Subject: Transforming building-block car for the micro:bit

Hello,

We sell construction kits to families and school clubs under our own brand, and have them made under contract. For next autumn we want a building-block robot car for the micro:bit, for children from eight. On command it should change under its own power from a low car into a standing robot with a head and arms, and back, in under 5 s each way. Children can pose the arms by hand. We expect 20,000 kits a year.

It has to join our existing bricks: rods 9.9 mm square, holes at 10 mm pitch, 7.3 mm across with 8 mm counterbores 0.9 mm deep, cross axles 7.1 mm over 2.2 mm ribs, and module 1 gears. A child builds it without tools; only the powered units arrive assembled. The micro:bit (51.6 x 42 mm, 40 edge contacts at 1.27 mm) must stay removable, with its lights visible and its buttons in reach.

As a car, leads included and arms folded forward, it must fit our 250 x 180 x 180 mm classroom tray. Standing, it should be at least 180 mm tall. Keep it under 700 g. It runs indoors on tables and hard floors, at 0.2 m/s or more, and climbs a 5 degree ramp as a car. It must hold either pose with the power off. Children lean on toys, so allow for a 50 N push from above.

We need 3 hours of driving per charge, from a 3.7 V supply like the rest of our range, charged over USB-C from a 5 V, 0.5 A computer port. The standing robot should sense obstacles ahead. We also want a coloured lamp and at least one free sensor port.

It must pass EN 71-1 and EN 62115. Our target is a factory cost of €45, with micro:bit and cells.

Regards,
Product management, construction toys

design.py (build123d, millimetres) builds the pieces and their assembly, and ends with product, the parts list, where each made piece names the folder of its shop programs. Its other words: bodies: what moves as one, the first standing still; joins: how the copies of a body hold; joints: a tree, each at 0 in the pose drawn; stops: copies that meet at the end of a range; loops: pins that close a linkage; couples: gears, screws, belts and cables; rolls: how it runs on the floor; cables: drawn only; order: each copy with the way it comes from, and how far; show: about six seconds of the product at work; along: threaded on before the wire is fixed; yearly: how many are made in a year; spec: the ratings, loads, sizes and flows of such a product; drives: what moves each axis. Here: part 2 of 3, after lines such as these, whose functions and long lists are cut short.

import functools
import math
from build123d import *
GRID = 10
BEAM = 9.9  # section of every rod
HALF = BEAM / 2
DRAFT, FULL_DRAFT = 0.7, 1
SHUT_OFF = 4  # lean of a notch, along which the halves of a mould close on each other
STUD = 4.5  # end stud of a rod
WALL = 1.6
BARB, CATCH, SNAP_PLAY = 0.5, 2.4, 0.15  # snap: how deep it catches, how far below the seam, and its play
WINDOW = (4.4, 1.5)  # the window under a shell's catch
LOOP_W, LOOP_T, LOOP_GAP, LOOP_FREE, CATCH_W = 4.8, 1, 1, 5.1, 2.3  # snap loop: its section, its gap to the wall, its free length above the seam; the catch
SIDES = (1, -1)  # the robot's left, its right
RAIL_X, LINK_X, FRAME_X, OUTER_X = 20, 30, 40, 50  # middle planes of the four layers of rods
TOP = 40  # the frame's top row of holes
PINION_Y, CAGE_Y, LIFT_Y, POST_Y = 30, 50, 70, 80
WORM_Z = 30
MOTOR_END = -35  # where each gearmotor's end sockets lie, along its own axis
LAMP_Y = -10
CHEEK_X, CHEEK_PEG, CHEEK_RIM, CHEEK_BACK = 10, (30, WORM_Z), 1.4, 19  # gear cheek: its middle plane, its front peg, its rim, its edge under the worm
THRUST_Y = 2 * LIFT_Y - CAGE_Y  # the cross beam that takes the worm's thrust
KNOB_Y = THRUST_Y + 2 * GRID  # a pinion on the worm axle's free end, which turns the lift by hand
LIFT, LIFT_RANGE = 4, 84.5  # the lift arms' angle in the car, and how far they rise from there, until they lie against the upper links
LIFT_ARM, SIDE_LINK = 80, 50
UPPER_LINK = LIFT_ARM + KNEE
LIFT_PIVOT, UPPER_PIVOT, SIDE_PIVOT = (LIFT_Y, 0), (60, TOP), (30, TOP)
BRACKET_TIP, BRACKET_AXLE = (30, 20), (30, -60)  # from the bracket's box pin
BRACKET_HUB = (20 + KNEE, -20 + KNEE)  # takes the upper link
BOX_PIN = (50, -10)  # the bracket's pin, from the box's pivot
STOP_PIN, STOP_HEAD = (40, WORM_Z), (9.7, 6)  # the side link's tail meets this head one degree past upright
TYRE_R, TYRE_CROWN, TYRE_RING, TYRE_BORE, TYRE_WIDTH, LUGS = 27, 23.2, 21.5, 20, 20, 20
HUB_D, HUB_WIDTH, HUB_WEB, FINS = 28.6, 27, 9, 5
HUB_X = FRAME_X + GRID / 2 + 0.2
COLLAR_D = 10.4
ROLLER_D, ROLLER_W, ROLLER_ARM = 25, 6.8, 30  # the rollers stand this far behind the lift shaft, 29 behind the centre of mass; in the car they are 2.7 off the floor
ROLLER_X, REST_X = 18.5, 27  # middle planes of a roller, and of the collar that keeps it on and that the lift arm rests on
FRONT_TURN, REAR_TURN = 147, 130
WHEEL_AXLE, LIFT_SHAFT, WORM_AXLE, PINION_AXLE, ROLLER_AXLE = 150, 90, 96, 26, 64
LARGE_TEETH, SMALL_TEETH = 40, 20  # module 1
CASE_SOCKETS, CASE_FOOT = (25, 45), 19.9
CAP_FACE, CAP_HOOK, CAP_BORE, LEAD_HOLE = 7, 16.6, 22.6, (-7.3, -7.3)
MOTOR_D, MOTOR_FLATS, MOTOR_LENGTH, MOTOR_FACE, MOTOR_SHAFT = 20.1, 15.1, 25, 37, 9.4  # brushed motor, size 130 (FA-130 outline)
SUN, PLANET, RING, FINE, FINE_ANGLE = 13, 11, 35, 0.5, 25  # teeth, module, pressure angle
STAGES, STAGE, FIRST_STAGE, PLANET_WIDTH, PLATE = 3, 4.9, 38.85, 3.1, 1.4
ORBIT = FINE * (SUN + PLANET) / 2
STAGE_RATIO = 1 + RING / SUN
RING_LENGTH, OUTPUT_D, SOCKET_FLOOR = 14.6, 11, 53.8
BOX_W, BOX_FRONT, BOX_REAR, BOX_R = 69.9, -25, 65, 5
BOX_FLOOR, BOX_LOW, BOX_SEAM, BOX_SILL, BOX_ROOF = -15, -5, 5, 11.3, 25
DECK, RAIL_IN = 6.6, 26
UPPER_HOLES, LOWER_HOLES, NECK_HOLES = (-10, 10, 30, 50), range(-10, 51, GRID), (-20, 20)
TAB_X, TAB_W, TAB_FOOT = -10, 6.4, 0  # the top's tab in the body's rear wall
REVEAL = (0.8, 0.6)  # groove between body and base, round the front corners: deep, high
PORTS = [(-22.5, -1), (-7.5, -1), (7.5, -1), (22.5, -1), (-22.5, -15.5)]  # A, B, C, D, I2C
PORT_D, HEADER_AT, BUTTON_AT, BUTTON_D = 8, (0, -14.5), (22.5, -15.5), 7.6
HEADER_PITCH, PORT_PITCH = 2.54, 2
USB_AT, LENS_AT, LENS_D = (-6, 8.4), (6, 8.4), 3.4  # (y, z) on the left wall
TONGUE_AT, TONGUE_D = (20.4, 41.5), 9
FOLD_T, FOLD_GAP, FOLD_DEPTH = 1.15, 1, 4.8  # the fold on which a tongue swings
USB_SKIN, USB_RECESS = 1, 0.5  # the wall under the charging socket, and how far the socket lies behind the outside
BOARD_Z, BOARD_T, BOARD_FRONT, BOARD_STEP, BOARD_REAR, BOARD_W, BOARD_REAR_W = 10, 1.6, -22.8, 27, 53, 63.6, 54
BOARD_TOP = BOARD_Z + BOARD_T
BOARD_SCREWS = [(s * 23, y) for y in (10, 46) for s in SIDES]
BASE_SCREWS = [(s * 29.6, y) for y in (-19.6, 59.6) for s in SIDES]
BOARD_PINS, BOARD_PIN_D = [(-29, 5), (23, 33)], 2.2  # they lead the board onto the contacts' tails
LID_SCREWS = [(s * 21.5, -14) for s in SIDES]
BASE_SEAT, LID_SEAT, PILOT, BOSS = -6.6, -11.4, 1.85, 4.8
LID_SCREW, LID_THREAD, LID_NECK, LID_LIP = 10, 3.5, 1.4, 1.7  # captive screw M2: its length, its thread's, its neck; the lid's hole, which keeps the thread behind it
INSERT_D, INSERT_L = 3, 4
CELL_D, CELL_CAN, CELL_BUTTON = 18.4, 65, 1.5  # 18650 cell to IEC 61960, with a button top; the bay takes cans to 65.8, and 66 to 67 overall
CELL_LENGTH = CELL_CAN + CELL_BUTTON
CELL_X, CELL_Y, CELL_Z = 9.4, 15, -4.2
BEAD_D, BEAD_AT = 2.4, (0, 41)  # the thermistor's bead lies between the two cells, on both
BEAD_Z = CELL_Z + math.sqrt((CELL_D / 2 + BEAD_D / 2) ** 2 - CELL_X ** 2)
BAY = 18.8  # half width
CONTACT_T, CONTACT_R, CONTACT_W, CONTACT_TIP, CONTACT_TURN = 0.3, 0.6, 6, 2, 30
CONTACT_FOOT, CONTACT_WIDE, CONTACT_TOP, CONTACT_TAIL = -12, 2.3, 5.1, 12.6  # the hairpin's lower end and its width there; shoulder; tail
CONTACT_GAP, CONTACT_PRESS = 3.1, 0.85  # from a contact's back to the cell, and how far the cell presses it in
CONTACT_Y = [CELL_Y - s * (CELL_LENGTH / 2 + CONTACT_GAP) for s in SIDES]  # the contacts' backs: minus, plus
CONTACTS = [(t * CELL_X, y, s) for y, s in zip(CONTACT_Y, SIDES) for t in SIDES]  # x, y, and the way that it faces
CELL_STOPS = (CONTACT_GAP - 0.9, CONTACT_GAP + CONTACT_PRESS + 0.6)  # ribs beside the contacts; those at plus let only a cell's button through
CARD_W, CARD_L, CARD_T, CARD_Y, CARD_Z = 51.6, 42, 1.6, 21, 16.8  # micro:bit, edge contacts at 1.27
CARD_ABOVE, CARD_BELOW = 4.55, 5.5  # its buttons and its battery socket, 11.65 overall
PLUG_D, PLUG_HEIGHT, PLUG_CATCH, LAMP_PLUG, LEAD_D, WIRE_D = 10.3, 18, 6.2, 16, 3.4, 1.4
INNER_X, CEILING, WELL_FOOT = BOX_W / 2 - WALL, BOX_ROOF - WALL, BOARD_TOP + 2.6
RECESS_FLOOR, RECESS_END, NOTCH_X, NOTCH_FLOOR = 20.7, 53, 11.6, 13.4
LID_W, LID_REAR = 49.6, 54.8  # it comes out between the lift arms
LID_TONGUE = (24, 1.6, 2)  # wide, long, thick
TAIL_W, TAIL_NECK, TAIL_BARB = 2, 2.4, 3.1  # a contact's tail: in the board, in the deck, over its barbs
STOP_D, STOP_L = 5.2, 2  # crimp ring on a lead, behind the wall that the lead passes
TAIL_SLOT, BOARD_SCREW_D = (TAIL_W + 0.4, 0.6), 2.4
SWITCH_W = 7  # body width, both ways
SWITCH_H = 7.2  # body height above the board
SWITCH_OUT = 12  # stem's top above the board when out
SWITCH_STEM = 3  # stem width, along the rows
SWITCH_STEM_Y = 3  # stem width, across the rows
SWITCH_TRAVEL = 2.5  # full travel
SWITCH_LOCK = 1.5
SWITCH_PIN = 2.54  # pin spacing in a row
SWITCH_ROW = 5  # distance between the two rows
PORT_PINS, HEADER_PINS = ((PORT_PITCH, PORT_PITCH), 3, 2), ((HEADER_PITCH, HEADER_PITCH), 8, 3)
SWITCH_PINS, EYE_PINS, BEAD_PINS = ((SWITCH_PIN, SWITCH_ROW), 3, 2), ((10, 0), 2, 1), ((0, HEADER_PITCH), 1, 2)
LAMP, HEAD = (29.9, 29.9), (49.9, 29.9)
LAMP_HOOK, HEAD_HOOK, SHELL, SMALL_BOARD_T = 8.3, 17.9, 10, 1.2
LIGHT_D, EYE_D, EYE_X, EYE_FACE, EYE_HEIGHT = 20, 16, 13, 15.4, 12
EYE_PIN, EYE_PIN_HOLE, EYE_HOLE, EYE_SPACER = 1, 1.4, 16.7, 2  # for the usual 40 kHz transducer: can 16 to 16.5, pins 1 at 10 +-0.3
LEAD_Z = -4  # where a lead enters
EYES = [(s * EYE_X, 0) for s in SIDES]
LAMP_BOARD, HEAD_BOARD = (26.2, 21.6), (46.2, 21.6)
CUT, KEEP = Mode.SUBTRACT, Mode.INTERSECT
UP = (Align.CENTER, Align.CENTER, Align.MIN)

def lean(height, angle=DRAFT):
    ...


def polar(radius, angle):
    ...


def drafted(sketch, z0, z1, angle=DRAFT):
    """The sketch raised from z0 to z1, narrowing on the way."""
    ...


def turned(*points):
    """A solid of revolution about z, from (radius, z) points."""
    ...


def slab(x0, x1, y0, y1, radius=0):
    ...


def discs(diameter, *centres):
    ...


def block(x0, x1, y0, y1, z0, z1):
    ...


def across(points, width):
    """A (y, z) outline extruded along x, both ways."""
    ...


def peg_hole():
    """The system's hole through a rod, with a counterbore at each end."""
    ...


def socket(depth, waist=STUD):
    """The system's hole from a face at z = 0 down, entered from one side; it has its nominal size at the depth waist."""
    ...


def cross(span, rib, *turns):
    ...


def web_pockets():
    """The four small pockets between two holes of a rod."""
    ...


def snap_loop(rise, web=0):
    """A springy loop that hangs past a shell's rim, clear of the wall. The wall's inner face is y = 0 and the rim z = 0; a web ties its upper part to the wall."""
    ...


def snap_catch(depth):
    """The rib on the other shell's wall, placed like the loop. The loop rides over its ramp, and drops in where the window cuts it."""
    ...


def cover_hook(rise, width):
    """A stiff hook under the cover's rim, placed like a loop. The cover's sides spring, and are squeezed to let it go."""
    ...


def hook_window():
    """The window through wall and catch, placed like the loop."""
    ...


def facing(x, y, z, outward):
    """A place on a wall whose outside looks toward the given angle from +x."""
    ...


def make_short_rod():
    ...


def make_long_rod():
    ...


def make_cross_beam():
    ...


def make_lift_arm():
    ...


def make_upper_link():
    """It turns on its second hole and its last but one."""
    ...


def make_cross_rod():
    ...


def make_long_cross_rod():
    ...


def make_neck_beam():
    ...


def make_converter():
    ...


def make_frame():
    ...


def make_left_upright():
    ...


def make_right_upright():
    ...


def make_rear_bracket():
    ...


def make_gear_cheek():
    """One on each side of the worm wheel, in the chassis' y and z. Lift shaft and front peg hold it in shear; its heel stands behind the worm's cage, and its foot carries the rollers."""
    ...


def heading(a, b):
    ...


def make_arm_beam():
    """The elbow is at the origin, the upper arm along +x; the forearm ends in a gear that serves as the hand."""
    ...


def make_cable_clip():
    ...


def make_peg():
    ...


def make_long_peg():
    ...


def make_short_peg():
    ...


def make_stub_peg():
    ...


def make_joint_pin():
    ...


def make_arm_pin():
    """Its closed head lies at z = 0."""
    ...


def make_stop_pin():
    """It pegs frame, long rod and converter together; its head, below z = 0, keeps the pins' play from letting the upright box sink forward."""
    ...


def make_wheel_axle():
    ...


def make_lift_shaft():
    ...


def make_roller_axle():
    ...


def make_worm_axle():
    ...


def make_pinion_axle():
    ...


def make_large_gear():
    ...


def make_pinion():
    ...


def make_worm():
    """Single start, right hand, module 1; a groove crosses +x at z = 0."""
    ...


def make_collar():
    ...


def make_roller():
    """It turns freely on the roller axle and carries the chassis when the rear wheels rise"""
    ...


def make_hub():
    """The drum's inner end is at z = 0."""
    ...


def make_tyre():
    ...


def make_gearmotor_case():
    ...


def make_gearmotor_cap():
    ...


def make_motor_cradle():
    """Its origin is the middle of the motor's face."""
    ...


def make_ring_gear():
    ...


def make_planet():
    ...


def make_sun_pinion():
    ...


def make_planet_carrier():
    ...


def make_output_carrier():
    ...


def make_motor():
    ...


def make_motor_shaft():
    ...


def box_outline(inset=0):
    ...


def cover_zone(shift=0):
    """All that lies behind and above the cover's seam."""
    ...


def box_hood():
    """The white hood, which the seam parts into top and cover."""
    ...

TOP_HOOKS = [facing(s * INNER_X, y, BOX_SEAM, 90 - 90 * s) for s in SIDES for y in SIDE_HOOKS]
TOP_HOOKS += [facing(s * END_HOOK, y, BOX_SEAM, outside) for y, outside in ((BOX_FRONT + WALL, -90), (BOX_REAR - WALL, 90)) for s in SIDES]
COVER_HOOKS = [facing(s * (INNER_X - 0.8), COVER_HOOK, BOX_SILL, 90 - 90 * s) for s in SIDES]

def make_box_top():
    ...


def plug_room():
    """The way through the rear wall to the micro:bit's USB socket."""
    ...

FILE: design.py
def usb_channel():
    """The charging socket reaches into the wall, so that a plug seats. As the top goes on, the wall springs over it on this ramp"""
    y, z = USB_AT
    with BuildPart() as channel:
        add(drafted(slab(INNER_X - 0.5, BOX_W / 2 - USB_SKIN, y - 4.85, y + 4.85), BOX_SEAM, z))
        add(drafted(slab(INNER_X - 1, BOX_W / 2 - USB_RECESS, y - 5.35, y + 5.35), BOX_SEAM, BOX_SEAM + 0.7, 40))
    return channel.part


def charge_holes():
    with BuildPart() as holes:
        with BuildSketch(Plane.YZ.offset(INNER_X - 0.5)):
            with Locations(USB_AT):
                RectangleRounded(9.5, 3.8, 0.8)  # for a USB Type-C plug, 8.25 x 2.4
            with Locations(LENS_AT):
                Circle(LENS_D / 2)
        extrude(amount=3)
    return holes.part


def port_key(less=0):
    """A port's outline, with the flat that lets a plug in one way only."""
    with BuildSketch() as outline:
        Circle((PORT_D - less) / 2)
        add(slab(-HALF, HALF, 3.3 - less / 2, HALF), mode=CUT)
    return outline.sketch


def recess(grow=0):
    """The sunken pane over the micro:bit's lights."""
    return drafted(slab(-13 - grow, 13 + grow, 28.3 - grow, BOX_REAR + 9, 2 + grow), BOX_ROOF, RECESS_FLOOR - grow, 14)


def cover_notch():
    """It leaves the micro:bit's touch logo and USB socket free."""
    return drafted(slab(-NOTCH_X, NOTCH_X, RECESS_END, BOX_REAR + 5), BOX_ROOF, NOTCH_FLOOR, SHUT_OFF)


TONGUE_ROOT = TONGUE_AT[0] + TONGUE_D / 2 + FOLD_GAP


def fold_span():
    """The folds' ends lean, since the halves of the mould meet there."""
    y, half = TONGUE_AT[1], TONGUE_D / 2 + lean(WALL, SHUT_OFF)
    return drafted(slab(-BOX_W, BOX_W, y - half, y + half), BOX_ROOF, BOX_SILL, SHUT_OFF)


def fold_grooves():
    return [drafted(slab(s * (TONGUE_ROOT - FOLD_GAP), s * TONGUE_ROOT, 0, BOX_REAR), BOX_ROOF, BOX_ROOF - FOLD_DEPTH) & fold_span() for s in SIDES]


def make_box_cover():
    with BuildPart() as cover:
        add(box_hood())
        add(cover_zone(0.15), mode=KEEP)
        with BuildPart():
            add(recess(1.2))
            add(drafted(box_outline(WALL / 2), BOX_SILL, CEILING + 0.3, 0), mode=KEEP)
        add(recess(), mode=CUT)
        add(cover_notch(), mode=CUT)
        add(plug_room(), mode=CUT)
        with BuildSketch() as slots:  # two tongues press the buttons A and B
            x, y, r = *TONGUE_AT, TONGUE_D / 2
            root = TONGUE_ROOT
            for grow, mode in ((0.8, Mode.ADD), (0, CUT)):
                for s in SIDES:
                    add(discs(TONGUE_D + 2 * grow, (s * x, y)), mode=mode)
                    add(slab(s * x, s * root, y - r - grow, y + r + grow), mode=mode)
        add(drafted(slots.sketch, BOX_ROOF, CEILING, 0), mode=CUT)
        with BuildPart():  # the folds
            for s in SIDES:
                add(drafted(slab(s * (root - FOLD_GAP - FOLD_T), s * (root + FOLD_T), 0, BOX_REAR), CEILING, BOX_ROOF - FOLD_DEPTH - FOLD_T))
            add(fold_span(), mode=KEEP)
        add(fold_grooves(), mode=CUT)  # so that a light finger swings the tongue
        with Locations(*[(s * TONGUE_AT[0], TONGUE_AT[1]) for s in SIDES]):
            add(drafted(discs(TONGUE_D - 0.4), BOX_ROOF, BOX_ROOF + 0.4, 30))
            add(drafted(discs(2.4), CEILING, CARD_Z + CARD_T + CARD_ABOVE + 0.2))
        with Locations(*COVER_HOOKS):
            add(cover_hook(CEILING - BOX_SILL + 0.3, 6))
            add(drafted(slab(-3, 3, 0, 1.2), CEILING - BOX_SILL + 0.3, 0))
    return cover.part


def side_holes(s, ys, z):
    return [Location((s * BOX_W / 2, y, z), (0, s * 90, 0)) * socket(BOX_W / 2 - RAIL_IN + 0.2, BOX_W / 2 - RAIL_IN) for y in ys]


def rail_pockets(s):
    """The small pockets between the holes of a rail."""
    outer = Compound([pocket for pocket in web_pockets().solids() if pocket.center().Z > 0])
    return [Location((s * (BOX_W / 2 - HALF), y + GRID / 2, -GRID), (0, s * 90, 90)) * outer for y in LOWER_HOLES[:-1]]


def reveal():
    """The groove at the base's upper edge, round the front corners."""
    with BuildPart() as groove:
        add(block(-BOX_W, BOX_W, BOX_FRONT - 2, LOWER_HOLES[0] - HALF, BOX_LOW - REVEAL[1], BOX_LOW))
        add(drafted(box_outline(REVEAL[0]), BOX_LOW - REVEAL[1], BOX_LOW), mode=CUT)
    return groove.part


def rear_sockets():
    return [Location((x, BOX_REAR, 0), (-90, 0, 0)) * socket(5.4) for x in NECK_HOLES]


def hook_pocket():
    """Room for a loop of the top to spring back in, placed like the loop"""
    return drafted(slab(-LOOP_W / 2 - 0.25, LOOP_W / 2 + 0.25, -LOOP_GAP - LOOP_T - BARB - 0.15, 0, 0.4), DECK - BOX_SEAM, -CATCH - WINDOW[1] - 0.1)


def make_box_body():
    under = DECK - 1.4
    with BuildPart() as body:
        add(drafted(box_outline(), BOX_LOW, BOX_SEAM))
        add(drafted(box_outline(WALL + 0.1), BOX_SEAM, DECK))  # the deck locates the top
        add(drafted(box_outline(2.8), BOX_LOW, under), mode=CUT)
        for s in SIDES:
            for y in UPPER_HOLES:
                add(drafted(slab(s * (RAIL_IN - 0.1), s * (BOX_W / 2 - 1), y - 5.2, y + 5.2), under, BOX_LOW))
            add(drafted(slab(s * BAY, s * (BAY + 1.4), BOX_FRONT + 2, CONTACT_Y[1] + 2.6), under, BOX_LOW))  # cell bay
            add(drafted(slab(s * 14.8, s * 25.2, BOX_REAR - 7, BOX_REAR - 1), under, BOX_LOW))
            add(drafted(slab(s * 24.4, s * 26, BOARD_REAR + 1.5, BOARD_REAR + 5.5), DECK, CARD_Z - 0.15))  # under the micro:bit's far end
            for y, t, stop in zip(CONTACT_Y, SIDES, CELL_STOPS):  # a rib behind each contact, and one on either side of it
                for x, reach in ((0, 0), (4.2, stop), (-4.2, stop)):
                    add(drafted(slab(s * CELL_X + x - 0.7, s * CELL_X + x + 0.7, y - t * 2.4, y + t * reach), under, BOX_LOW))
            y = CONTACT_Y[1] - CELL_STOPS[1]  # a ramp on the ribs at plus leads the can in
            with Locations((s * CELL_X, 0)):
                add(across([(y - 0.4, BOX_LOW), (y + 1.4, BOX_LOW), (y - 0.4, BOX_LOW + 4)], 11), mode=CUT)
        add(drafted(slab(-BAY - 1, BAY + 1, CONTACT_Y[1] + 1.2, CONTACT_Y[1] + 2.6), under, BOX_LOW))
        add(drafted(slab(-0.7, 0.7, *CONTACT_Y), under, CELL_Z + 6.6))  # between the cells
        add(drafted(discs(BOSS + 1, *BASE_SCREWS), under, BOX_LOW))
        for s, (x, y) in zip(SIDES, LID_SCREWS):
            add(drafted(slab(x - s * 2.4, x + s * 3.2, y - 3, y + 3, 1), under, BOX_LOW))
        add(drafted(discs(BOSS, *BOARD_SCREWS), DECK, BOARD_Z))
        add(drafted(discs(BOSS - 0.6, *BOARD_SCREWS), under, under - 0.8))
        with Locations(*BOARD_PINS):
            r = BOARD_PIN_D / 2 - 0.1
            add(turned((0, DECK), (r + lean(BOARD_TOP + 1 - DECK, 0.5), DECK), (r, BOARD_TOP + 1), (r - 0.6, BOARD_TOP + 2), (0, BOARD_TOP + 2)))
        with Locations(*TOP_HOOKS):  # closes the loops' pockets
            add(drafted(slab(-3.7, 3.7, -3.7, 0), under - BOX_SEAM, -5))
        add(drafted(discs(PILOT, *BASE_SCREWS), BOX_LOW, BOX_LOW + 5.4, FULL_DRAFT), mode=CUT)
        add(drafted(discs(INSERT_D, *LID_SCREWS), BOX_LOW, BOX_LOW + INSERT_L, 0.5), mode=CUT)
        add(drafted(discs(INSERT_D - 0.4, *LID_SCREWS), BOX_LOW + INSERT_L, under - 1.5, FULL_DRAFT), mode=CUT)
        add(drafted(discs(PILOT, *BOARD_SCREWS), BOARD_Z, under - 0.8, FULL_DRAFT), mode=CUT)
        for s in SIDES:
            add(side_holes(s, UPPER_HOLES, 0), mode=CUT)
        add(rear_sockets(), mode=CUT)
        with Locations(*TOP_HOOKS):
            add(hook_pocket(), mode=CUT)
            add(snap_catch(CATCH + WINDOW[1] + 0.3))
            add(hook_window(), mode=CUT)
        with BuildSketch() as slots:  # the contacts' tails pass here; each slot narrows, and so keeps its contact's back on the rib
            with Locations(*[Location((x, y), 90 - 90 * s) for x, y, s in CONTACTS]):
                Polygon((-TAIL_NECK / 2 - 0.2, 0), (TAIL_NECK / 2 + 0.2, 0), (TAIL_NECK / 2 - 0.3, 1), (0.3 - TAIL_NECK / 2, 1), align=None)
        add(drafted(slots.sketch, under, DECK, 0), mode=CUT)
        add(drafted(slab(-1.8, 1.8, BEAD_AT[1] - 2.6, BEAD_AT[1] + 2.6), BOX_LOW, DECK), mode=CUT)  # for the thermistor
        add(drafted(slab(TAB_X - TAB_W / 2 - 0.6, TAB_X + TAB_W / 2 + 0.6, BOX_REAR - WALL - 0.1, BOX_REAR + 1), BOX_SEAM, TAB_FOOT - 0.4), mode=CUT)
    return body.part


def base_hollow():
    return drafted(slab(-14.6, 14.6, LID_REAR + 1.8, BOX_REAR - 1.8, 1), BOX_LOW, BOX_FLOOR + WALL)


def tongue_seat():
    """The lid's tongue lies in this notch of the base, under the body"""
    half = LID_TONGUE[0] / 2 + 0.3
    return drafted(slab(-half, half, LID_REAR - 1, LID_REAR + 3), BOX_LOW, BOX_LOW - LID_TONGUE[2] - 0.1, SHUT_OFF)


def make_box_base():
    """Two rails of holes, joined at the rear."""
    with BuildPart() as base:
        add(drafted(box_outline(), BOX_LOW, BOX_FLOOR))
        add(drafted(slab(-LID_W / 2 - 0.3, LID_W / 2 + 0.3, BOX_FRONT - 5, LID_REAR + 0.2), BOX_FLOOR, BOX_LOW), mode=CUT)
        add(drafted(slab(-RAIL_IN, RAIL_IN, LOWER_HOLES[0] - HALF, LID_REAR + 0.2), BOX_FLOOR, BOX_LOW), mode=CUT)  # for the pegs' beads
        add(base_hollow(), mode=CUT)
        for s in SIDES:
            add(side_holes(s, LOWER_HOLES, -GRID), mode=CUT)
            add(rail_pockets(s), mode=CUT)
        add(reveal(), mode=CUT)
        add(tongue_seat(), mode=CUT)
        with Locations(*[(x, BOX_REAR - GRID / 2, -GRID) for x in NECK_HOLES]):
            add(peg_hole(), mode=CUT)
        add(drafted(discs(5.6, *BASE_SCREWS), BOX_FLOOR, BASE_SEAT), mode=CUT)
        add(drafted(discs(2.5, *BASE_SCREWS), BASE_SEAT, BOX_LOW, 0), mode=CUT)
    return base.part


def lid_outline(inset=0):
    return slab(inset - LID_W / 2, LID_W / 2 - inset, BOX_FRONT + inset, LID_REAR - inset, 0.5)


def make_cell_lid():
    """A channel with unbroken sides. Its tongue slides onto the base at the rear, and two captive screws hold its front."""
    x, inside, (wide, long, thick) = LID_W / 2, BOX_FLOOR + 1.5, LID_TONGUE
    with BuildPart() as lid:
        add(drafted(lid_outline(), BOX_LOW, BOX_FLOOR))
        add(drafted(slab(-wide / 2, wide / 2, LID_REAR - 1, LID_REAR + long, 0.5), BOX_LOW, BOX_LOW - thick, 8))
        add(drafted(lid_outline(1.5), BOX_LOW, inside), mode=CUT)
        add(drafted(discs(6.2, *LID_SCREWS), inside, BOX_LOW))
        for y in (CELL_Y - 20, CELL_Y + 20):  # saddles under the cells
            add(drafted(slab(1 - x, x - 1, y - 0.6, y + 0.6), inside, inside + 2.8))
        with Locations(*[Location((s * CELL_X, CELL_Y, CELL_Z), (90, 0, 0)) for s in SIDES]):
            Cylinder(CELL_D / 2 + 0.05, CELL_LENGTH, mode=CUT)
        add(drafted(discs(4.5, *LID_SCREWS), BOX_FLOOR, LID_SEAT), mode=CUT)
        add(drafted(discs(LID_LIP, *LID_SCREWS), LID_SEAT, LID_SEAT + WALL, 0), mode=CUT)
        add(drafted(discs(2.6, *LID_SCREWS), BOX_LOW, LID_SEAT + WALL), mode=CUT)  # the undone screw's thread draws back into this
    return lid.part


def make_power_button():
    """Its origin is the top of the switch's stem."""
    with BuildPart() as button:
        add(drafted(discs(BUTTON_D), -2, 3.6))
        add(drafted(discs(BUTTON_D + 1.8), -2, -1))  # keeps it under the roof
        fillet(button.faces().sort_by(Axis.Z)[-1].edges(), 0.8)
        add(drafted(slab(*[s * (SWITCH_STEM / 2 - 0.03) for s in SIDES * 2]), -2, 0, 0), mode=CUT)
        add(drafted(discs(2), 0, 2, 0), mode=CUT)
    return button.part


def make_charge_lens():
    """Its flange bears on the wall's inside at z = 0."""
    r = LENS_D / 2 + 0.03
    with BuildPart() as lens:
        add(turned((0, 0), (r, 0), (r, WALL - 0.3), (r - 0.3, WALL), (0, WALL)))
        add(drafted(slab(-3, 1.75, -2.6, 2.6, 0.8), 0, -1.3, 0))  # the board's edge keeps it from being pushed in
    return lens.part


def contact_line():
    """The middle line of a contact as (y, z), from its shoulder down the back, round the hairpin and up to the tip."""
    y, z = CONTACT_T / 2, CONTACT_FOOT + CONTACT_T / 2
    turn, knee = (CONTACT_WIDE - y, z), (CONTACT_GAP + CONTACT_PRESS - y + 0.02, CELL_Z)
    return [(y, CONTACT_TOP), (y, z), turn, knee, beyond(knee, (CONTACT_TIP, 0), heading(turn, knee) + CONTACT_TURN)]


def tail_side():
    """One edge of a contact's tail as (x, z), from its shoulder up: the neck in the deck, a barb over it, and a pointed end."""
    return [(TAIL_NECK / 2, CONTACT_TOP), (TAIL_NECK / 2, DECK + 0.05), (TAIL_BARB / 2, DECK + 0.05), (TAIL_BARB / 2, DECK + 0.45), (TAIL_W / 2, DECK + 2.2),
            (TAIL_W / 2, CONTACT_TAIL - 0.8), (TAIL_W / 2 - 0.5, CONTACT_TAIL)]


def make_contact_plate():
    """Its back lies on a rib at y = 0; the hairpin leads the cell in and presses on its end, and the tail snaps through the deck and is soldered into the carrier board."""
    with BuildPart() as plate:
        with BuildSketch(Plane.YZ):
            with BuildLine():
                FilletPolyline(*contact_line(), radius=CONTACT_R + CONTACT_T / 2)
            trace(line_width=CONTACT_T)
        extrude(amount=CONTACT_W / 2, both=True)
        with BuildSketch(Plane.XZ):
            Polygon(*tail_side(), *[(-x, z) for x, z in tail_side()[::-1]], align=None)
        extrude(amount=-CONTACT_T)
    return plate.part


def grid(centre, pitch, columns, rows):
    return [(centre[0] + (i - (columns - 1) / 2) * pitch[0], centre[1] + (j - (rows - 1) / 2) * pitch[1]) for i in range(columns) for j in range(rows)]


TAIL_AT = [(x, y + s * CONTACT_T / 2) for x, y, s in CONTACTS]
BOARD_CORNER = [(22.7, BOARD_FRONT), (24.5, BOARD_FRONT + 1.8), (BOARD_W / 2 - 0.8, BOARD_FRONT + 1.8), (BOARD_W / 2 - 0.8, -15), (BOARD_W / 2, -14.2)]  # clears the top's loops
BOARD_TAB = [(x, USB_AT[0] + s * d) for s in (-1, 1) for x, d in [(BOARD_W / 2, 7.2), (BOARD_W / 2 + 1.2, 6)][::-s]]  # carries the charging socket
BOARD_SIDE = [(BOARD_W / 2, BOARD_STEP), (BOARD_REAR_W / 2, BOARD_STEP + 4.8), (BOARD_REAR_W / 2, BOARD_REAR)]
BOARD_OUTLINE = BOARD_CORNER + BOARD_TAB + BOARD_SIDE + [(-x, y) for x, y in (BOARD_CORNER + BOARD_SIDE)[::-1]]


def make_carrier_board():
    with BuildPart() as board:
        with BuildSketch():
            Polygon(*BOARD_OUTLINE, align=None)
            add(discs(BOARD_SCREW_D, *BOARD_SCREWS), mode=CUT)
            add(discs(BOARD_PIN_D + 0.1, *BOARD_PINS), mode=CUT)
            add(discs(0.8, *[at for port in PORTS for at in grid(port, *PORT_PINS)], *grid(BEAD_AT, *BEAD_PINS)), mode=CUT)
            add(discs(1, *grid(HEADER_AT, *HEADER_PINS)), mode=CUT)
            add(discs(0.9, *grid(BUTTON_AT, *SWITCH_PINS)), mode=CUT)
            with Locations(*TAIL_AT):
                SlotOverall(*TAIL_SLOT, mode=CUT)
        extrude(amount=BOARD_T)
    return board.part


def header(pitch, columns, rows, pin, above):
    with BuildPart() as strip:
        Box(columns * pitch[0], rows * pitch[1], pitch[0], align=UP)
        with Locations(*[(x, y, -2.8) for x, y in grid((0, 0), pitch, columns, rows)]):
            Box(pin, pin, 2.8 + pitch[0] + above, align=UP)
    return strip.part


def make_port_header():
    return header(*PORT_PINS, 0.5, 6)


def make_pin_header():
    return header(*HEADER_PINS, 0.64, 6)


def make_switch_body():
    with BuildPart() as body:
        with Locations((0, 0, SWITCH_H / 2)):
            Box(SWITCH_W, SWITCH_W, SWITCH_H)
        chamfer(body.faces().sort_by(Axis.Z)[-1].edges(), 0.3)
        with Locations(*[(0, s * SWITCH_W / 2, SWITCH_H * 0.4) for s in (-1, 1)]):
            Box(SWITCH_W * 0.4, 0.4, 1.4, mode=Mode.SUBTRACT)  # windows where the housing snaps on its base
        with Locations((0, 0, SWITCH_H)):
            Box(SWITCH_STEM + 0.2, SWITCH_STEM_Y + 0.2, 3, mode=Mode.SUBTRACT)
        with Locations((0, 0, SWITCH_H - 0.7)):  # room for the stem's foot, which the lip above holds in
            Box(SWITCH_STEM + 1.2, SWITCH_STEM_Y + 1.2, SWITCH_TRAVEL + 1.2, align=(Align.CENTER, Align.CENTER, Align.MAX), mode=Mode.SUBTRACT)
        with GridLocations(SWITCH_PIN, SWITCH_ROW, 3, 2):
            with Locations((0, 0, -1.25)):
                Box(0.6, 0.3, 4.5)
    return body.part


def make_switch_stem():
    with BuildPart() as stem:
        with Locations((0, 0, SWITCH_H - 1.75)):
            Box(SWITCH_STEM + 1, SWITCH_STEM_Y + 1, 1, align=UP)  # foot, held under the lip
            Box(SWITCH_STEM, SWITCH_STEM_Y, SWITCH_OUT - SWITCH_H + 1.75, align=UP)
        chamfer(stem.faces().sort_by(Axis.Z)[-1].edges(), 0.3)
    return stem.part


def make_edge_socket():
    """Right-angle socket for the micro:bit's edge; its origin is on the board, under the card's edge."""
    z = CARD_Z - BOARD_TOP
    with BuildPart() as body:
        add(block(-28.4, 28.4, -5, 5, 0, 9))
        add(block(-CARD_W / 2 - 0.1, CARD_W / 2 + 0.1, 0, 5, z + 0.02, z + CARD_T - 0.02), mode=CUT)
    return body.part


def make_microbit():
    """Its origin is the middle of its contact edge, on the underside."""
    with BuildPart() as card:
        with BuildSketch() as outline:
            add(slab(-CARD_W / 2, CARD_W / 2, 0, CARD_L))
            fillet(outline.vertices().group_by(Axis.Y)[-1], 3)
        extrude(amount=CARD_T)
        with Locations(*[(s * TONGUE_AT[0], TONGUE_AT[1] - CARD_Y, CARD_T) for s in SIDES]):  # buttons
            Box(6, 6, CARD_ABOVE - 1, align=UP)
            Cylinder(1.7, CARD_ABOVE, align=UP)
        with Locations(*[(x, y, CARD_T) for x, y in grid((0, TONGUE_AT[1] - CARD_Y), (4, 4), 5, 5)]):  # lights
            Box(0.8, 1.6, 0.6, align=UP)
        add(block(-3.8, 3.8, CARD_L - 5, CARD_L + 0.2, -2.7, 0))  # USB socket
        add(block(-23, -15, CARD_L - 7.5, CARD_L - 0.5, -CARD_BELOW, 0))  # battery socket
        add(block(-5, 5, 13, 23, -2.5, 0))  # speaker
    return card.part


def make_cell():
    r = CELL_D / 2
    return turned((0, 0), (r - 0.4, 0), (r, 0.5), (r, CELL_CAN - 0.5), (r - 0.4, CELL_CAN), (3, CELL_CAN), (3, CELL_LENGTH), (0, CELL_LENGTH))


def make_thermistor():
    """Its origin is the middle of its bead."""
    with BuildPart() as thermistor:
        Cylinder(BEAD_D / 2, 3.8, rotation=(90, 0, 0))
        with Locations(*grid((0, 0), *BEAD_PINS)):
            Cylinder(0.25, BOARD_TOP + 1 - BEAD_Z, align=UP)
    return thermistor.part


def make_screw():
    """TAPPING 2.2x6.5"""
    with BuildPart() as screw:
        add(turned((0, -6.5), (0.2, -6.5), (1.1, -4.74), (1.1, 0), (2.1, 0), (2.1, 1.06), (1.4, 1.83), (0, 1.83)))
        add(drafted(cross(2.2, 0.5), 1.83, 0.8, 0), mode=CUT)
    return screw.part


def make_lid_screw():
    """Captive pan head screw M2 x 10, with a neck between head and thread."""
    neck = LID_THREAD - LID_SCREW
    with BuildPart() as screw:
        add(turned((0, -LID_SCREW), (0.75, -LID_SCREW), (1, 0.25 - LID_SCREW), (1, neck), (LID_NECK / 2, neck), (LID_NECK / 2, 0), (2, 0), (2, 0.7), (1.2, 1.6), (0, 1.6)))
        add(drafted(cross(2, 0.5), 1.6, 0.6, 0), mode=CUT)
    return screw.part


def make_lid_insert():
    """INSERT M2x4"""
    return drafted(discs(INSERT_D) - discs(2), 0, -INSERT_L, 0)


# ======== Plugs: z = 0 is the roof of the box
def plug_window():
    """The insert's barb catches here."""
    return block(-1.6, 1.6, -PLUG_D / 2 - 1, 1 - PORT_D / 2, PLUG_CATCH, PLUG_CATCH + 1.3)


def make_plug_shell():
    with BuildPart() as shell:
        add(drafted(discs(PLUG_D), 0, PLUG_HEIGHT))
        fillet(shell.faces().sort_by(Axis.Z)[-1].edges(), 1.2)
        add(drafted(discs(PORT_D - 0.1), 0, PLUG_HEIGHT - WALL), mode=CUT)
        Cylinder(LEAD_D / 2 + 0.1, 3 * PLUG_HEIGHT, mode=CUT)
        add(plug_window(), mode=CUT)
    return shell.part


def make_plug_insert():
    """Round six-way socket for pins at 2 mm pitch."""
    nose = BOARD_TOP + PORT_PITCH - BOX_ROOF
    with BuildPart() as insert:
        add(drafted(port_key(0.35), nose, 9, 0))
        add(drafted(discs(6.4) - discs(LEAD_D + 0.4), 9, PLUG_HEIGHT - WALL - STOP_L - 0.2, 0))  # sleeve over the solder cups
        add(across([(-3.5, PLUG_CATCH + 0.05), (-4.3, PLUG_CATCH + 0.05), (-4.3, PLUG_CATCH + 0.4), (-3.5, PLUG_CATCH + 1.2)], 2.6))
        with Locations(*[(x, y, nose) for x, y in grid((0, 0), *PORT_PINS)]):
            Box(0.47, 0.47, 6.5, align=UP, mode=CUT)
    return insert.part


def make_lead_stop():
    return drafted(discs(STOP_D) - discs(LEAD_D), 0, STOP_L, 0)


def make_lamp_plug():
    """Three-way socket housing for pins at 2.54 pitch."""
    with BuildPart() as plug:
        Box(2.5, 7.6, LAMP_PLUG, align=UP)
        with GridLocations(0, HEADER_PITCH, 1, 3):
            Box(0.6, 0.6, 6.5, align=UP, mode=CUT)
            with Locations((0, 0, LAMP_PLUG - 2)):
                Box(1.8, 1.8, 2, align=UP, mode=CUT)
    return plug.part


# ======== Lamp and head
def module_outline(size, inset=0):
    x, y = size[0] / 2 - inset, size[1] / 2 - inset
    return slab(-x, x, -y, y, BOX_R - inset)


def module_hooks(size, x):
    return [facing(s * x, t * (size[1] / 2 - WALL), 0, 90 * t) for s in SIDES for t in SIDES]


def module_front(size, hook_x):
    with BuildPart() as front:
        add(drafted(module_outline(size), 0, SHELL))
        fillet(front.faces().sort_by(Axis.Z)[-1].edges(), 0.6)
        add(drafted(module_outline(size, WALL), 0, SHELL - WALL), mode=CUT)
        with Locations(*module_hooks(size, hook_x)):
            add(snap_loop(SHELL - WALL + 0.3))
    return front.part


def module_sockets(size, xs):
    return [Location((x, t * size[1] / 2, -GRID / 2), (-90 * t, 0, 0)) for x in xs for t in SIDES]


def lead_notch(size, s):
    return drafted(slab(s * (size[0] / 2 - 6), s * (size[0] / 2 + 2), -2.2, 2.2), 0, -6.6, SHUT_OFF)

def module_back(size, hook_x, socket_xs, lead_side):
    edge = size[1] / 2
    with BuildPart() as back:
        add(drafted(module_outline(size), 0, -SHELL))
        fillet(back.faces().sort_by(Axis.Z)[0].edges(), 0.5)
        add(drafted(module_outline(size, WALL), 0, WALL - SHELL), mode=CUT)
        for x in socket_xs:
            for t in SIDES:  # the sockets' blocks also carry the board
                add(drafted(slab(x - 5.1, x + 5.1, t * (edge - 5.7), t * (edge - 0.8)), WALL - SHELL, 0))
                add(drafted(slab(x - 3, x + 3, t * (edge - 3.9), t * (edge - WALL - 0.1)), 0, SMALL_BOARD_T - 0.1))  # locates board and front shell
        with Locations(*module_sockets(size, socket_xs)):
            add(socket(STUD), mode=CUT)
        with Locations(*module_hooks(size, hook_x)):
            add(snap_catch(SHELL - WALL + 0.3))
            add(hook_window(), mode=CUT)
        wall, half = size[0] / 2 - WALL, STOP_D / 2 + 0.25  # a pocket for the lead's stop
        add(drafted(slab(lead_side * (wall - STOP_L - 1.5), lead_side * (wall + 0.6), -half - 1.2, half + 1.2), WALL - SHELL, -0.2))
        add(drafted(slab(lead_side * (wall - STOP_L - 0.35), lead_side * wall, -half, half), 0, LEAD_Z - half), mode=CUT)
        add(lead_notch(size, lead_side), mode=CUT)
    return back.part


def make_lamp_front():
    with BuildPart() as front:
        add(module_front(LAMP, LAMP_HOOK))
        add(drafted(discs(LIGHT_D + 0.4), SHELL, SHELL - WALL), mode=CUT)
    return front.part


def make_lamp_back():
    return module_back(LAMP, LAMP_HOOK, (0,), 1)


def make_diffuser():
    """Its skirt holds the lamp board down"""
    r, ledge = LIGHT_D / 2 - 0.1, SHELL - WALL
    with BuildPart() as cup:
        add(drafted(discs(22.8), SMALL_BOARD_T, ledge))
        add(drafted(discs(2 * r), ledge, SHELL + 0.2))
        fillet(cup.faces().sort_by(Axis.Z)[-1].edges(), 0.8)
        add(turned((0, SMALL_BOARD_T), (r, SMALL_BOARD_T), (r - 0.2, ledge - 1.4), (r - 1.4, ledge - 1.2), (r - 1.5, ledge + 0.3), (0, ledge + 0.3)), mode=CUT)
    return cup.part


LAMP_PADS, HEAD_PADS = grid((6.5, 0), (0, 2.54), 1, 3), grid((-3.2, 0), (0, 2.54), 1, 4)
EYE_LEADS = [at for eye in EYES for at in grid(eye, *EYE_PINS)]


def small_board(size, pads, leads=()):
    with BuildPart() as board:
        with BuildSketch():
            RectangleRounded(*size, 3)
            add(discs(0.9, *pads), mode=CUT)
            if leads:
                add(discs(EYE_PIN_HOLE, *leads), mode=CUT)
        extrude(amount=SMALL_BOARD_T)
    return board.part


def make_lamp_board():
    return small_board(LAMP_BOARD, LAMP_PADS)


def make_head_board():
    return small_board(HEAD_BOARD, HEAD_PADS, EYE_LEADS)


def visor(inset=0):
    with BuildSketch() as outline:
        SlotCenterToCenter(2 * EYE_X, 19.6 - 2 * inset)
    return outline.sketch


def make_head_front():
    with BuildPart() as front:
        add(module_front(HEAD, HEAD_HOOK))
        add(drafted(visor(), SHELL, EYE_FACE, 2))
        fillet(front.faces().sort_by(Axis.Z)[-1].edges(), 0.6)
        add(drafted(visor(1.5), SHELL - WALL, EYE_FACE - WALL), mode=CUT)
        add(drafted(discs(EYE_HOLE, *EYES), EYE_FACE, EYE_FACE - WALL), mode=CUT)
        for s in SIDES:
            for t in SIDES:  # ribs hold the board down
                add(drafted(slab(s * GRID - 0.6, s * GRID + 0.6, t * 9.4, t * 14), SHELL - WALL, SMALL_BOARD_T))
    return front.part


def make_head_back():
    return module_back(HEAD, HEAD_HOOK, (-GRID, GRID), -1)


def make_transducer():
    """40 kHz, 16 across, with a spoked grille; its origin is on the board."""
    top = EYE_SPACER + EYE_HEIGHT
    with BuildPart() as can:
        add(drafted(discs(EYE_D), top - EYE_HEIGHT, top, 0))
        with BuildSketch() as gaps:
            for outer, inner in ((12.6, 9.6), (8.4, 6), (4.8, 2.2)):
                add(discs(outer) - discs(inner))
            add(cross(EYE_D, 0.6, 30, 90, 150), mode=CUT)
        add(drafted(gaps.sketch, top, top - 1.5, 0), mode=CUT)
        with Locations(*[(x, y, -2.5) for x, y in grid((0, 0), *EYE_PINS)]):
            Cylinder(EYE_PIN / 2, EYE_SPACER + 3, align=UP)
    return can.part


def make_lead_spacer():
    """One on each lead seats a transducer square on the board while it is soldered"""
    return drafted(discs(3) - discs(EYE_PIN + 0.2), 0, EYE_SPACER, 0)


# ======== Where the pieces stand
def meet(a, ra, b, rb):
    """The point ra from a and rb from b, on the left of the way from a to b."""
    d = math.dist(a, b)
    return beyond(a, (ra, 0), heading(a, b) + math.degrees(math.acos((ra * ra + d * d - rb * rb) / (2 * ra * d))))


def beyond(origin, point, angle):
    """A point of a link whose origin and angle are given."""
    dy, dz = polar(math.hypot(*point), angle + heading((0, 0), point))
    return origin[0] + dy, origin[1] + dz


REAR_AXLE = beyond(LIFT_PIVOT, (LIFT_ARM, 0), LIFT)
UPPER_END = meet(UPPER_PIVOT, UPPER_LINK, REAR_AXLE, math.dist(BRACKET_AXLE, BRACKET_HUB))
BRACKET_TILT = heading(REAR_AXLE, UPPER_END) - heading(BRACKET_AXLE, BRACKET_HUB)
BRACKET_PIN = beyond(REAR_AXLE, (-BRACKET_AXLE[0], -BRACKET_AXLE[1]), BRACKET_TILT)
BOX_PIVOT = meet(SIDE_PIVOT, SIDE_LINK, BRACKET_PIN, math.hypot(*BOX_PIN))
BOX_TILT = heading(BOX_PIVOT, BRACKET_PIN) - heading((0, 0), BOX_PIN)
UPPER_ANGLE, SIDE_ANGLE = heading(UPPER_PIVOT, UPPER_END), heading(SIDE_PIVOT, BOX_PIVOT)
SHOULDER = beyond(BRACKET_PIN, (0, -GRID), BRACKET_TILT)
CLIP_AT = beyond(SIDE_PIVOT, (-GRID, 0), SIDE_ANGLE)
PITCH = heading((0, 0), REAR_AXLE)  # the chassis leans back until all four tyres stand on the floor
ROLLER_AT = beyond(LIFT_PIVOT, (ROLLER_ARM, -(BEAM + COLLAR_D) / 2 - 0.05), LIFT)  # in the car the lift arms lie on the roller axle's collars
WORM_TURN = LARGE_TEETH * LIFT - 90  # puts a groove over a tooth of the worm wheel
PINION_TURN = -FRONT_TURN * LARGE_TEETH / SMALL_TEETH % (360 / SMALL_TEETH)
STANCE = Pos(0, 0, TYRE_R) * Rot(-PITCH, 0, 0)
FLIP = Rot(180, 0, 0)
QUARTER = Rot(90, 0, 0)


def side(x, at, angle=0):
    """A place with its z across the car, and its x turned up from rearward by angle."""
    return STANCE * Pos(x, *at) * Rot(angle, 0, 0) * Location(Plane.YZ)


def outward(s, x, at, angle=0):
    """The same on side s, with its z pointing away from the car's middle."""
    return side(s * x, at, angle) * Rot(90 - 90 * s, 0, 0)


def lengthwise(x, y, z, s=1):
    """A place with its z pointing rearward (s = 1) or forward (s = -1), and its y up."""
    return STANCE * Location(Plane((x, y, z), x_dir=(-s, 0, 0), z_dir=(0, s, 0)))


BOX = STANCE * Pos(0, *BOX_PIVOT) * Rot(BOX_TILT, 0, 0)
LAMP_AT = lengthwise(0, LAMP_Y - GRID / 2, WORM_Z + 3 * GRID, -1)
HEAD_AT = BOX * Pos(0, BOX_REAR + 1.5 * GRID, BOX_FLOOR)
NECK_Y = BOX_REAR - GRID / 2
GEARMOTORS = [(lengthwise(0, MOTOR_END, WORM_Z), WORM_TURN), (side(MOTOR_END, (PINION_Y, 0)), PINION_TURN)]  # lift, drive: place, and how its output stands
OUTPUT_AT = MOTOR_END + SOCKET_FLOOR + 0.05
WHEELS = [(s, at, turn + 90 - 90 * s) for at, turn in (((0, 0), FRONT_TURN), (REAR_AXLE, REAR_TURN)) for s in SIDES]
ELBOW = beyond(SHOULDER, (-3 * GRID, 0), BRACKET_TILT)
PLUGGED = [PORTS[k] for k in (0, 1, 3)]
LAMP_PINS = (HEADER_AT[0] + 1.5 * HEADER_PITCH, HEADER_AT[1])
LEAD_STOPS = [*[place * Pos(*LEAD_HOLE, CAP_FACE + WALL) for place, _ in GEARMOTORS], *[BOX * Pos(*at, BOX_ROOF + PLUG_HEIGHT - WALL - STOP_L) for at in PLUGGED],
              *[place * Location((s * (size[0] / 2 - WALL - 0.1), 0, LEAD_Z), (0, -90 * s, 0)) for place, size, s in ((HEAD_AT, HEAD, -1), (LAMP_AT, LAMP, 1))]]


def stage(motor, k):
    """The place of a gearmotor's carrier k; -1 is the motor's pinion."""
    place, turn = motor
    return place * Location((0, 0, FIRST_STAGE + max(k, 0) * STAGE), turn * STAGE_RATIO ** (STAGES - 1 - k) % 360)


def planets(motor, k):
    turn = motor[1] * STAGE_RATIO ** (STAGES - 1 - k)
    return [stage(motor, k) * Rot(0, 0, 120 * j) * Location((ORBIT, 0, 0), -(turn + 120 * j) * RING / PLANET % 360) for j in range(3)]


if __name__ == "__main__":
    piece = functools.cache(lambda make: make())
    assembly = Compound(children=[
        *[side(s * FRAME_X, (0, 0)) * piece(make_frame) for s in SIDES],  # Frame
        *[side(s * FRAME_X, (LIFT_Y - GRID, 0)) * piece(make_cross_rod) for s in SIDES],  # Cross rod
        *[side(s * FRAME_X, UPPER_PIVOT) * QUARTER * piece(make_cross_rod) for s in SIDES],  # Cross rod
        *[side(s * RAIL_X, (LIFT_Y, WORM_Z)) * piece(make_cross_rod) for s in SIDES],  # Cross rod
        *[side(s * FRAME_X, (POST_Y, TOP / 2), -90) * QUARTER * piece(make_long_cross_rod) for s in SIDES],  # Long cross rod
        lengthwise(-GRID, GRID, 0) * piece(make_long_cross_rod),  # Long cross rod-3
        *[lengthwise(RAIL_X, y, WORM_Z) * piece(make_cross_beam) for y in (CAGE_Y, THRUST_Y)],  # Cross beam
        *[side(s * RAIL_X, (CAGE_Y - 1.5 * GRID, WORM_Z)) * piece(make_converter) for s in SIDES],  # Converter
        *[side(s * CHEEK_X, (0, 0)) * piece(make_gear_cheek) for s in SIDES],  # Gear cheek
        *[side(s * LINK_X, (-2 * GRID, WORM_Z)) * piece(make_long_rod) for s in SIDES],  # Long rod
        *[side(s * OUTER_X, CLIP_AT, SIDE_ANGLE) * piece(make_long_rod) for s in SIDES],  # Long rod
        *[side(s * RAIL_X, (-GRID, WORM_Z)) * piece(make_short_rod) for s in SIDES],  # Short rod
        *[side(s * FRAME_X, BOX_PIVOT, BOX_TILT) * Pos(-GRID, 0) * piece(make_short_rod) for s in SIDES],  # Short rod
        *[side(s * OUTER_X, SHOULDER, BRACKET_TILT) * Pos(-GRID, 0) * piece(make_short_rod) for s in SIDES],  # Short rod
        lengthwise(FRAME_X, -GRID, 0, -1) * make_left_upright(),  # Left upright-1
        lengthwise(-FRAME_X, -GRID, 0, -1) * make_right_upright(),  # Right upright-1
        *[side(s * LINK_X, LIFT_PIVOT, LIFT) * piece(make_lift_arm) for s in SIDES],  # Lift arm
        *[side(s * LINK_X, UPPER_PIVOT, UPPER_ANGLE) * Pos(-GRID, 0) * piece(make_upper_link) for s in SIDES],  # Upper link
        *[side(s * FRAME_X, BRACKET_PIN, BRACKET_TILT) * piece(make_rear_bracket) for s in SIDES],  # Rear bracket
        *[side(s * (OUTER_X + k * GRID), ELBOW, BRACKET_TILT) * piece(make_arm_beam) for k in (1, 2) for s in SIDES],  # Arm beam
        BOX * Pos(0, NECK_Y, BOX_FLOOR - GRID / 2) * make_neck_beam(),  # Neck beam-1
        *[outward(s, OUTER_X + GRID / 2, CLIP_AT, SIDE_ANGLE + 90 - 90 * s) * piece(make_cable_clip) for s in SIDES],  # Cable clip
        *[outward(s, 35, beyond(BOX_PIVOT, (y, 0), BOX_TILT)) * piece(make_peg) for y in (-GRID, GRID) for s in SIDES],  # Peg
        *[outward(s, 45, SHOULDER) * piece(make_peg) for s in SIDES],  # Peg
        *[BOX * Pos(x, NECK_Y, BOX_FLOOR) * piece(make_peg) for x in NECK_HOLES],  # Peg
        *[outward(s, 25, (0, WORM_Z), -10) * piece(make_long_peg) for s in SIDES],  # Long peg
        *[outward(s, 25, CHEEK_PEG) * FLIP * piece(make_long_peg) for s in SIDES],  # Long peg
        *[outward(s, 45, STOP_PIN, 90) * FLIP * piece(make_stop_pin) for s in SIDES],  # Stop pin
        *[outward(s, 15, (MOTOR_END + y, WORM_Z)) * piece(make_short_peg) for y in CASE_SOCKETS for s in SIDES],  # Short peg
        *[lengthwise(MOTOR_END + x, PINION_Y - 15, 0, -1) * piece(make_short_peg) for x in CASE_SOCKETS],  # Short peg
        outward(-1, 35, (PINION_Y - GRID, 0)) * piece(make_short_peg),  # Short peg-7
        *[BOX * Pos(s * GRID, BOX_REAR, BOX_FLOOR - GRID / 2) * QUARTER * piece(make_short_peg) for s in SIDES],  # Short peg
        *[lengthwise(s * FRAME_X, 45, z) * piece(make_stub_peg) for z in (0, TOP) for s in SIDES],  # Stub peg
        *[lengthwise(s * RAIL_X, 55, WORM_Z) * piece(make_stub_peg) for s in SIDES],  # Stub peg
        STANCE * Pos(0, LAMP_Y, WORM_Z + 15) * piece(make_stub_peg),  # Stub peg-7
        *[outward(s, 45, at, -40) * piece(make_joint_pin) for at in (SIDE_PIVOT, BOX_PIVOT) for s in SIDES],  # Joint pin
        *[outward(s, 35, at, -30) * piece(make_joint_pin) for at in (BRACKET_PIN, UPPER_PIVOT, UPPER_END) for s in SIDES],  # Joint pin
        *[outward(s, 75, beyond(SHOULDER, (y, 0), BRACKET_TILT), 90 + 90 * s) * FLIP * piece(make_arm_pin) for y in (-GRID, GRID) for s in SIDES],  # Arm pin
        *[side(-WHEEL_AXLE / 2, at, turn) * piece(make_wheel_axle) for s, at, turn in WHEELS if s > 0],  # Wheel axle
        side(-LIFT_SHAFT / 2, LIFT_PIVOT, LIFT) * make_lift_shaft(),  # Lift shaft-1
        lengthwise(0, OUTPUT_AT, WORM_Z) * Rot(0, 0, WORM_TURN) * make_worm_axle(),  # Worm axle-1
        side(OUTPUT_AT, (PINION_Y, 0), PINION_TURN) * make_pinion_axle(),  # Pinion axle-1
        side(LINK_X, (0, 0), FRONT_TURN) * piece(make_large_gear),  # Large gear-1
        side(0, LIFT_PIVOT, LIFT) * piece(make_large_gear),  # Large gear-2
        side(LINK_X, (PINION_Y, 0), PINION_TURN) * piece(make_pinion),  # Pinion-1
        lengthwise(0, KNOB_Y, WORM_Z) * Rot(0, 0, WORM_TURN) * piece(make_pinion),  # Pinion-2
        lengthwise(0, LIFT_Y, WORM_Z) * Rot(0, 0, WORM_TURN) * make_worm(),  # Worm-1
        *[side(s * RAIL_X, LIFT_PIVOT, LIFT) * piece(make_collar) for s in SIDES],  # Collar
        side(-ROLLER_AXLE / 2, ROLLER_AT) * make_roller_axle(),  # Roller axle-1
        *[side(s * REST_X, ROLLER_AT) * piece(make_collar) for s in SIDES],  # Collar
        *[side(s * ROLLER_X, ROLLER_AT) * piece(make_roller) for s in SIDES],  # Roller
        *[outward(s, HUB_X, at, turn) * piece(make_hub) for s, at, turn in WHEELS],  # Hub
        *[outward(s, HUB_X + HUB_WIDTH / 2, at, turn) * piece(make_tyre) for s, at, turn in WHEELS],  # Tyre
        *[place * piece(make_gearmotor_case) for place, _ in GEARMOTORS],  # Gearmotor case
        *[place * piece(make_gearmotor_cap) for place, _ in GEARMOTORS],  # Gearmotor cap
        *[place * Pos(0, 0, MOTOR_FACE) * piece(make_motor_cradle) for place, _ in GEARMOTORS],  # Motor cradle
        *[place * Pos(0, 0, MOTOR_FACE) * piece(make_motor) for place, _ in GEARMOTORS],  # Motor
        *[place * Pos(0, 0, MOTOR_FACE) * piece(make_motor_shaft) for place, _ in GEARMOTORS],  # Motor shaft
        *[place * Pos(0, 0, FIRST_STAGE - 0.1 + RING_LENGTH / 2) * piece(make_ring_gear) for place, _ in GEARMOTORS],  # Ring gear
        *[stage(motor, -1) * piece(make_sun_pinion) for motor in GEARMOTORS],  # Sun pinion
        *[place * piece(make_planet) for motor in GEARMOTORS for k in range(STAGES) for place in planets(motor, k)],  # Planet
        *[stage(motor, k) * piece(make_planet_carrier) for motor in GEARMOTORS for k in range(STAGES - 1)],  # Planet carrier
        *[stage(motor, STAGES - 1) * piece(make_output_carrier) for motor in GEARMOTORS],  # Output carrier
        BOX * make_box_body(),  # Box body-1
        BOX * make_box_base(),  # Box base-1
        BOX * make_box_top(),  # Box top-1
        BOX * make_box_cover(),  # Box cover-1
        BOX * make_cell_lid(),  # Cell lid-1
        BOX * Pos(0, 0, BOARD_Z) * make_carrier_board(),  # Carrier board-1
        *[BOX * Location((x, y, 0), 90 - 90 * s) * piece(make_contact_plate) for x, y, s in CONTACTS],  # Contact plate
        *[BOX * Pos(s * CELL_X, CELL_Y - CELL_LENGTH / 2, CELL_Z) * Rot(-90, 0, 0) * piece(make_cell) for s in SIDES],  # Cell
        BOX * Pos(*BEAD_AT, BEAD_Z) * make_thermistor(),  # Thermistor-1
        *[BOX * Pos(*at, BOARD_TOP) * piece(make_port_header) for at in PORTS],  # Port header
        BOX * Pos(*HEADER_AT, BOARD_TOP) * make_pin_header(),  # Pin header-1
        BOX * Pos(*BUTTON_AT, BOARD_TOP) * make_switch_body(),  # Power switch-1
        BOX * Pos(*BUTTON_AT, BOARD_TOP - SWITCH_LOCK) * make_switch_stem(),  # Switch stem-1
        BOX * Pos(*BUTTON_AT, BOARD_TOP + SWITCH_OUT - SWITCH_LOCK) * make_power_button(),  # Power button-1
        BOX * Location((INNER_X - 0.03, *LENS_AT), (0, 90, 0)) * make_charge_lens(),  # Charge lens-1
        BOX * Pos(0, CARD_Y, BOARD_TOP) * make_edge_socket(),  # Edge socket-1
        BOX * Pos(0, CARD_Y, CARD_Z) * make_microbit(),  # Microbit-1
        *[BOX * Pos(*at, BOARD_TOP) * piece(make_screw) for at in BOARD_SCREWS],  # Screw
        *[BOX * Pos(*at, BASE_SEAT) * FLIP * piece(make_screw) for at in BASE_SCREWS],  # Screw
        *[BOX * Pos(*at, BOX_LOW) * FLIP * piece(make_lid_insert) for at in LID_SCREWS],  # Lid insert
        *[BOX * Pos(*at, LID_SEAT) * FLIP * piece(make_lid_screw) for at in LID_SCREWS],  # Lid screw
        *[BOX * Pos(*at, BOX_ROOF) * piece(make_plug_shell) for at in PLUGGED],  # Plug shell
        *[BOX * Pos(*at, BOX_ROOF) * piece(make_plug_insert) for at in PLUGGED],  # Plug insert
        BOX * Pos(*LAMP_PINS, BOARD_TOP + HEADER_PITCH) * make_lamp_plug(),  # Lamp plug-1
        *[place * piece(make_lead_stop) for place in LEAD_STOPS],  # Lead stop
        LAMP_AT * make_lamp_back(),  # Lamp back-1
        LAMP_AT * make_lamp_board(),  # Lamp board-1
        LAMP_AT * make_diffuser(),  # Diffuser-1
        LAMP_AT * make_lamp_front(),  # Lamp front-1
        HEAD_AT * make_head_back(),  # Head back-1
        HEAD_AT * make_head_board(),  # Head board-1
        *[HEAD_AT * Pos(*at, SMALL_BOARD_T) * piece(make_transducer) for at in EYES],  # Transducer
        *[HEAD_AT * Pos(*at, SMALL_BOARD_T) * piece(make_lead_spacer) for at in EYE_LEADS],  # Lead spacer
        HEAD_AT * make_head_front(),  # Head front-1
    ])


# ======== The product. Of two like copies, the odd one is on the robot's left; gearmotor 1 lifts, 2 drives.
def n(name, *numbers):
    return [f"{name}-{k}" for k in numbers or (1,)]


def spot(place, *at):
    return [round(v, 3) for v in (place * Pos(*at or (0, 0, 0))).position]


def way(place, *direction):
    return [round(v, 5) for v in (place * Pos(*direction)).position - place.position]


def made(material, finish, *names, **more):
    return {name: {"folder": name.lower().replace(" ", "_"), "material": material, "finish": finish, **more} for name in names}


def bought(name, material, finish, grams):
    return {"bought": name, "material": material, "finish": finish, "grams": grams}


def hinge(name, on, at, x=0, **more):
    return {"name": name, "type": "hinge", "on": on, "moves": name, "at": spot(STANCE, x, *at), "axis": [1, 0, 0], **more}


def spindle(name, on, place):
    return {"name": name, "type": "hinge", "on": on, "moves": name, "at": spot(place, 0, 0, PLANET_WIDTH / 2), "axis": way(place, 0, 0, 1)}


def put(copies, direction=None, travel=30, place=STANCE, **more):
    return {"put": copies, **({"from": way(place, *direction), "travel": travel} if direction else {}), **more}


def group(name, *steps):
    return {"group": name, "steps": list(steps)}


def joined(how, *pairs):
    """Each pair is a copy and the copies that it is joined to."""
    return [[a, b, how] for a, others in pairs for b in others]


def lead(d, finish, *points):
    """Each point is a body, a place and a point there, with the lead's direction if it is held."""
    return {"d": d, "finish": finish, "through": [[body, spot(place, *at), *[way(place, *v) for v in held]] for body, place, at, *held in points]}


ACETAL = "acetal (POM)"
BLUE, GREY, WHITE, BLACK, YELLOW, MAGENTA = [f"{c} plastic" for c in ("#0fa9df", "#8f9194", "#dededb", "#1b1b1d", "#e8c80c", "#c4127c")]
HANDS = {"left": (1, 1), "right": (2, -1)}  # copy number, side
TRAINS = {"lift": (1, "worm"), "drive": (2, "pinion")}  # copy number, the body of its output
MOTOR_NAME = "small brushed DC motor 130, carbon brushes, 3.7 V, 13000 rpm, knurled shaft, with suppression capacitor and PTC overload protector"
SWITCH_NAME = "PCB latching push switch 7 x 7, self-locking"
X, Y, Z, BACK = (1, 0, 0), (0, 1, 0), (0, 0, 1), (0, 0, -1)

pieces = {
    **made("ABS", GREY, "Frame", "Long cross rod", "Cross beam", "Converter", "Gear cheek", "Roller", "Lift arm", "Upper link", "Box body", "Box base", "Cell lid", "Lamp back", "Head back", "Plug shell"),
    **made("ABS", BLUE, "Long rod", "Short rod", "Left upright", "Right upright", "Rear bracket"),
    **made("ABS", BLACK, "Cross rod", "Neck beam"),
    **made("ABS", YELLOW, "Hub", "Collar"),
    **made("ABS", WHITE, "Gearmotor case", "Gearmotor cap", "Motor cradle", "Box top", "Box cover", "Power button", "Lamp front", "Head front"),
    **made(ACETAL, MAGENTA, "Long peg", "Short peg", "Stub peg"),
    **made(ACETAL, MAGENTA, "Peg", flexible=True),  # its slit ends spring, and press in the hole
    **made(ACETAL, YELLOW, "Joint pin", flexible=True),  # its slit ends spring through the hole
    **made(ACETAL, GREY, "Arm pin", "Stop pin", "Cable clip"),
    **made(ACETAL, BLACK, "Arm beam", "Wheel axle", "Lift shaft", "Worm axle", "Pinion axle", "Roller axle"),
    **made(ACETAL, BLUE, "Large gear"),
    **made(ACETAL, WHITE, "Ring gear", "Sun pinion", "Planet carrier", "Output carrier"),
    **made("PA6", BLUE, "Worm"),
    **made("PA6", GREY, "Pinion"),
    **made("PA6", WHITE, "Planet"),
    **made("PC", "#ffffff plastic", "Diffuser"),
    **made("PC", WHITE, "Charge lens"),
    **made("TPE", "black rubber", "Tyre"),
    **made("phosphor bronze", "nickel", "Contact plate", flexible=True),
    **made("FR4", "green", "Carrier board", "Lamp board", "Head board"),
    "Motor": bought(MOTOR_NAME, "steel", "zinc steel", 16.6),
    "Motor shaft": bought(MOTOR_NAME, "steel", "steel", 0.27),
    "Cell": bought("lithium-ion cell 18650, button top, 3.7 V 2.6 Ah", "steel", "#2f6fb5 plastic", 46),
    "Thermistor": bought("NTC thermistor 10k, epoxy bead with insulated leads", "epoxy", BLACK, 0.1),
    "Microbit": bought("BBC micro:bit V2 controller module, 3 V", "FR4", BLACK, 9),
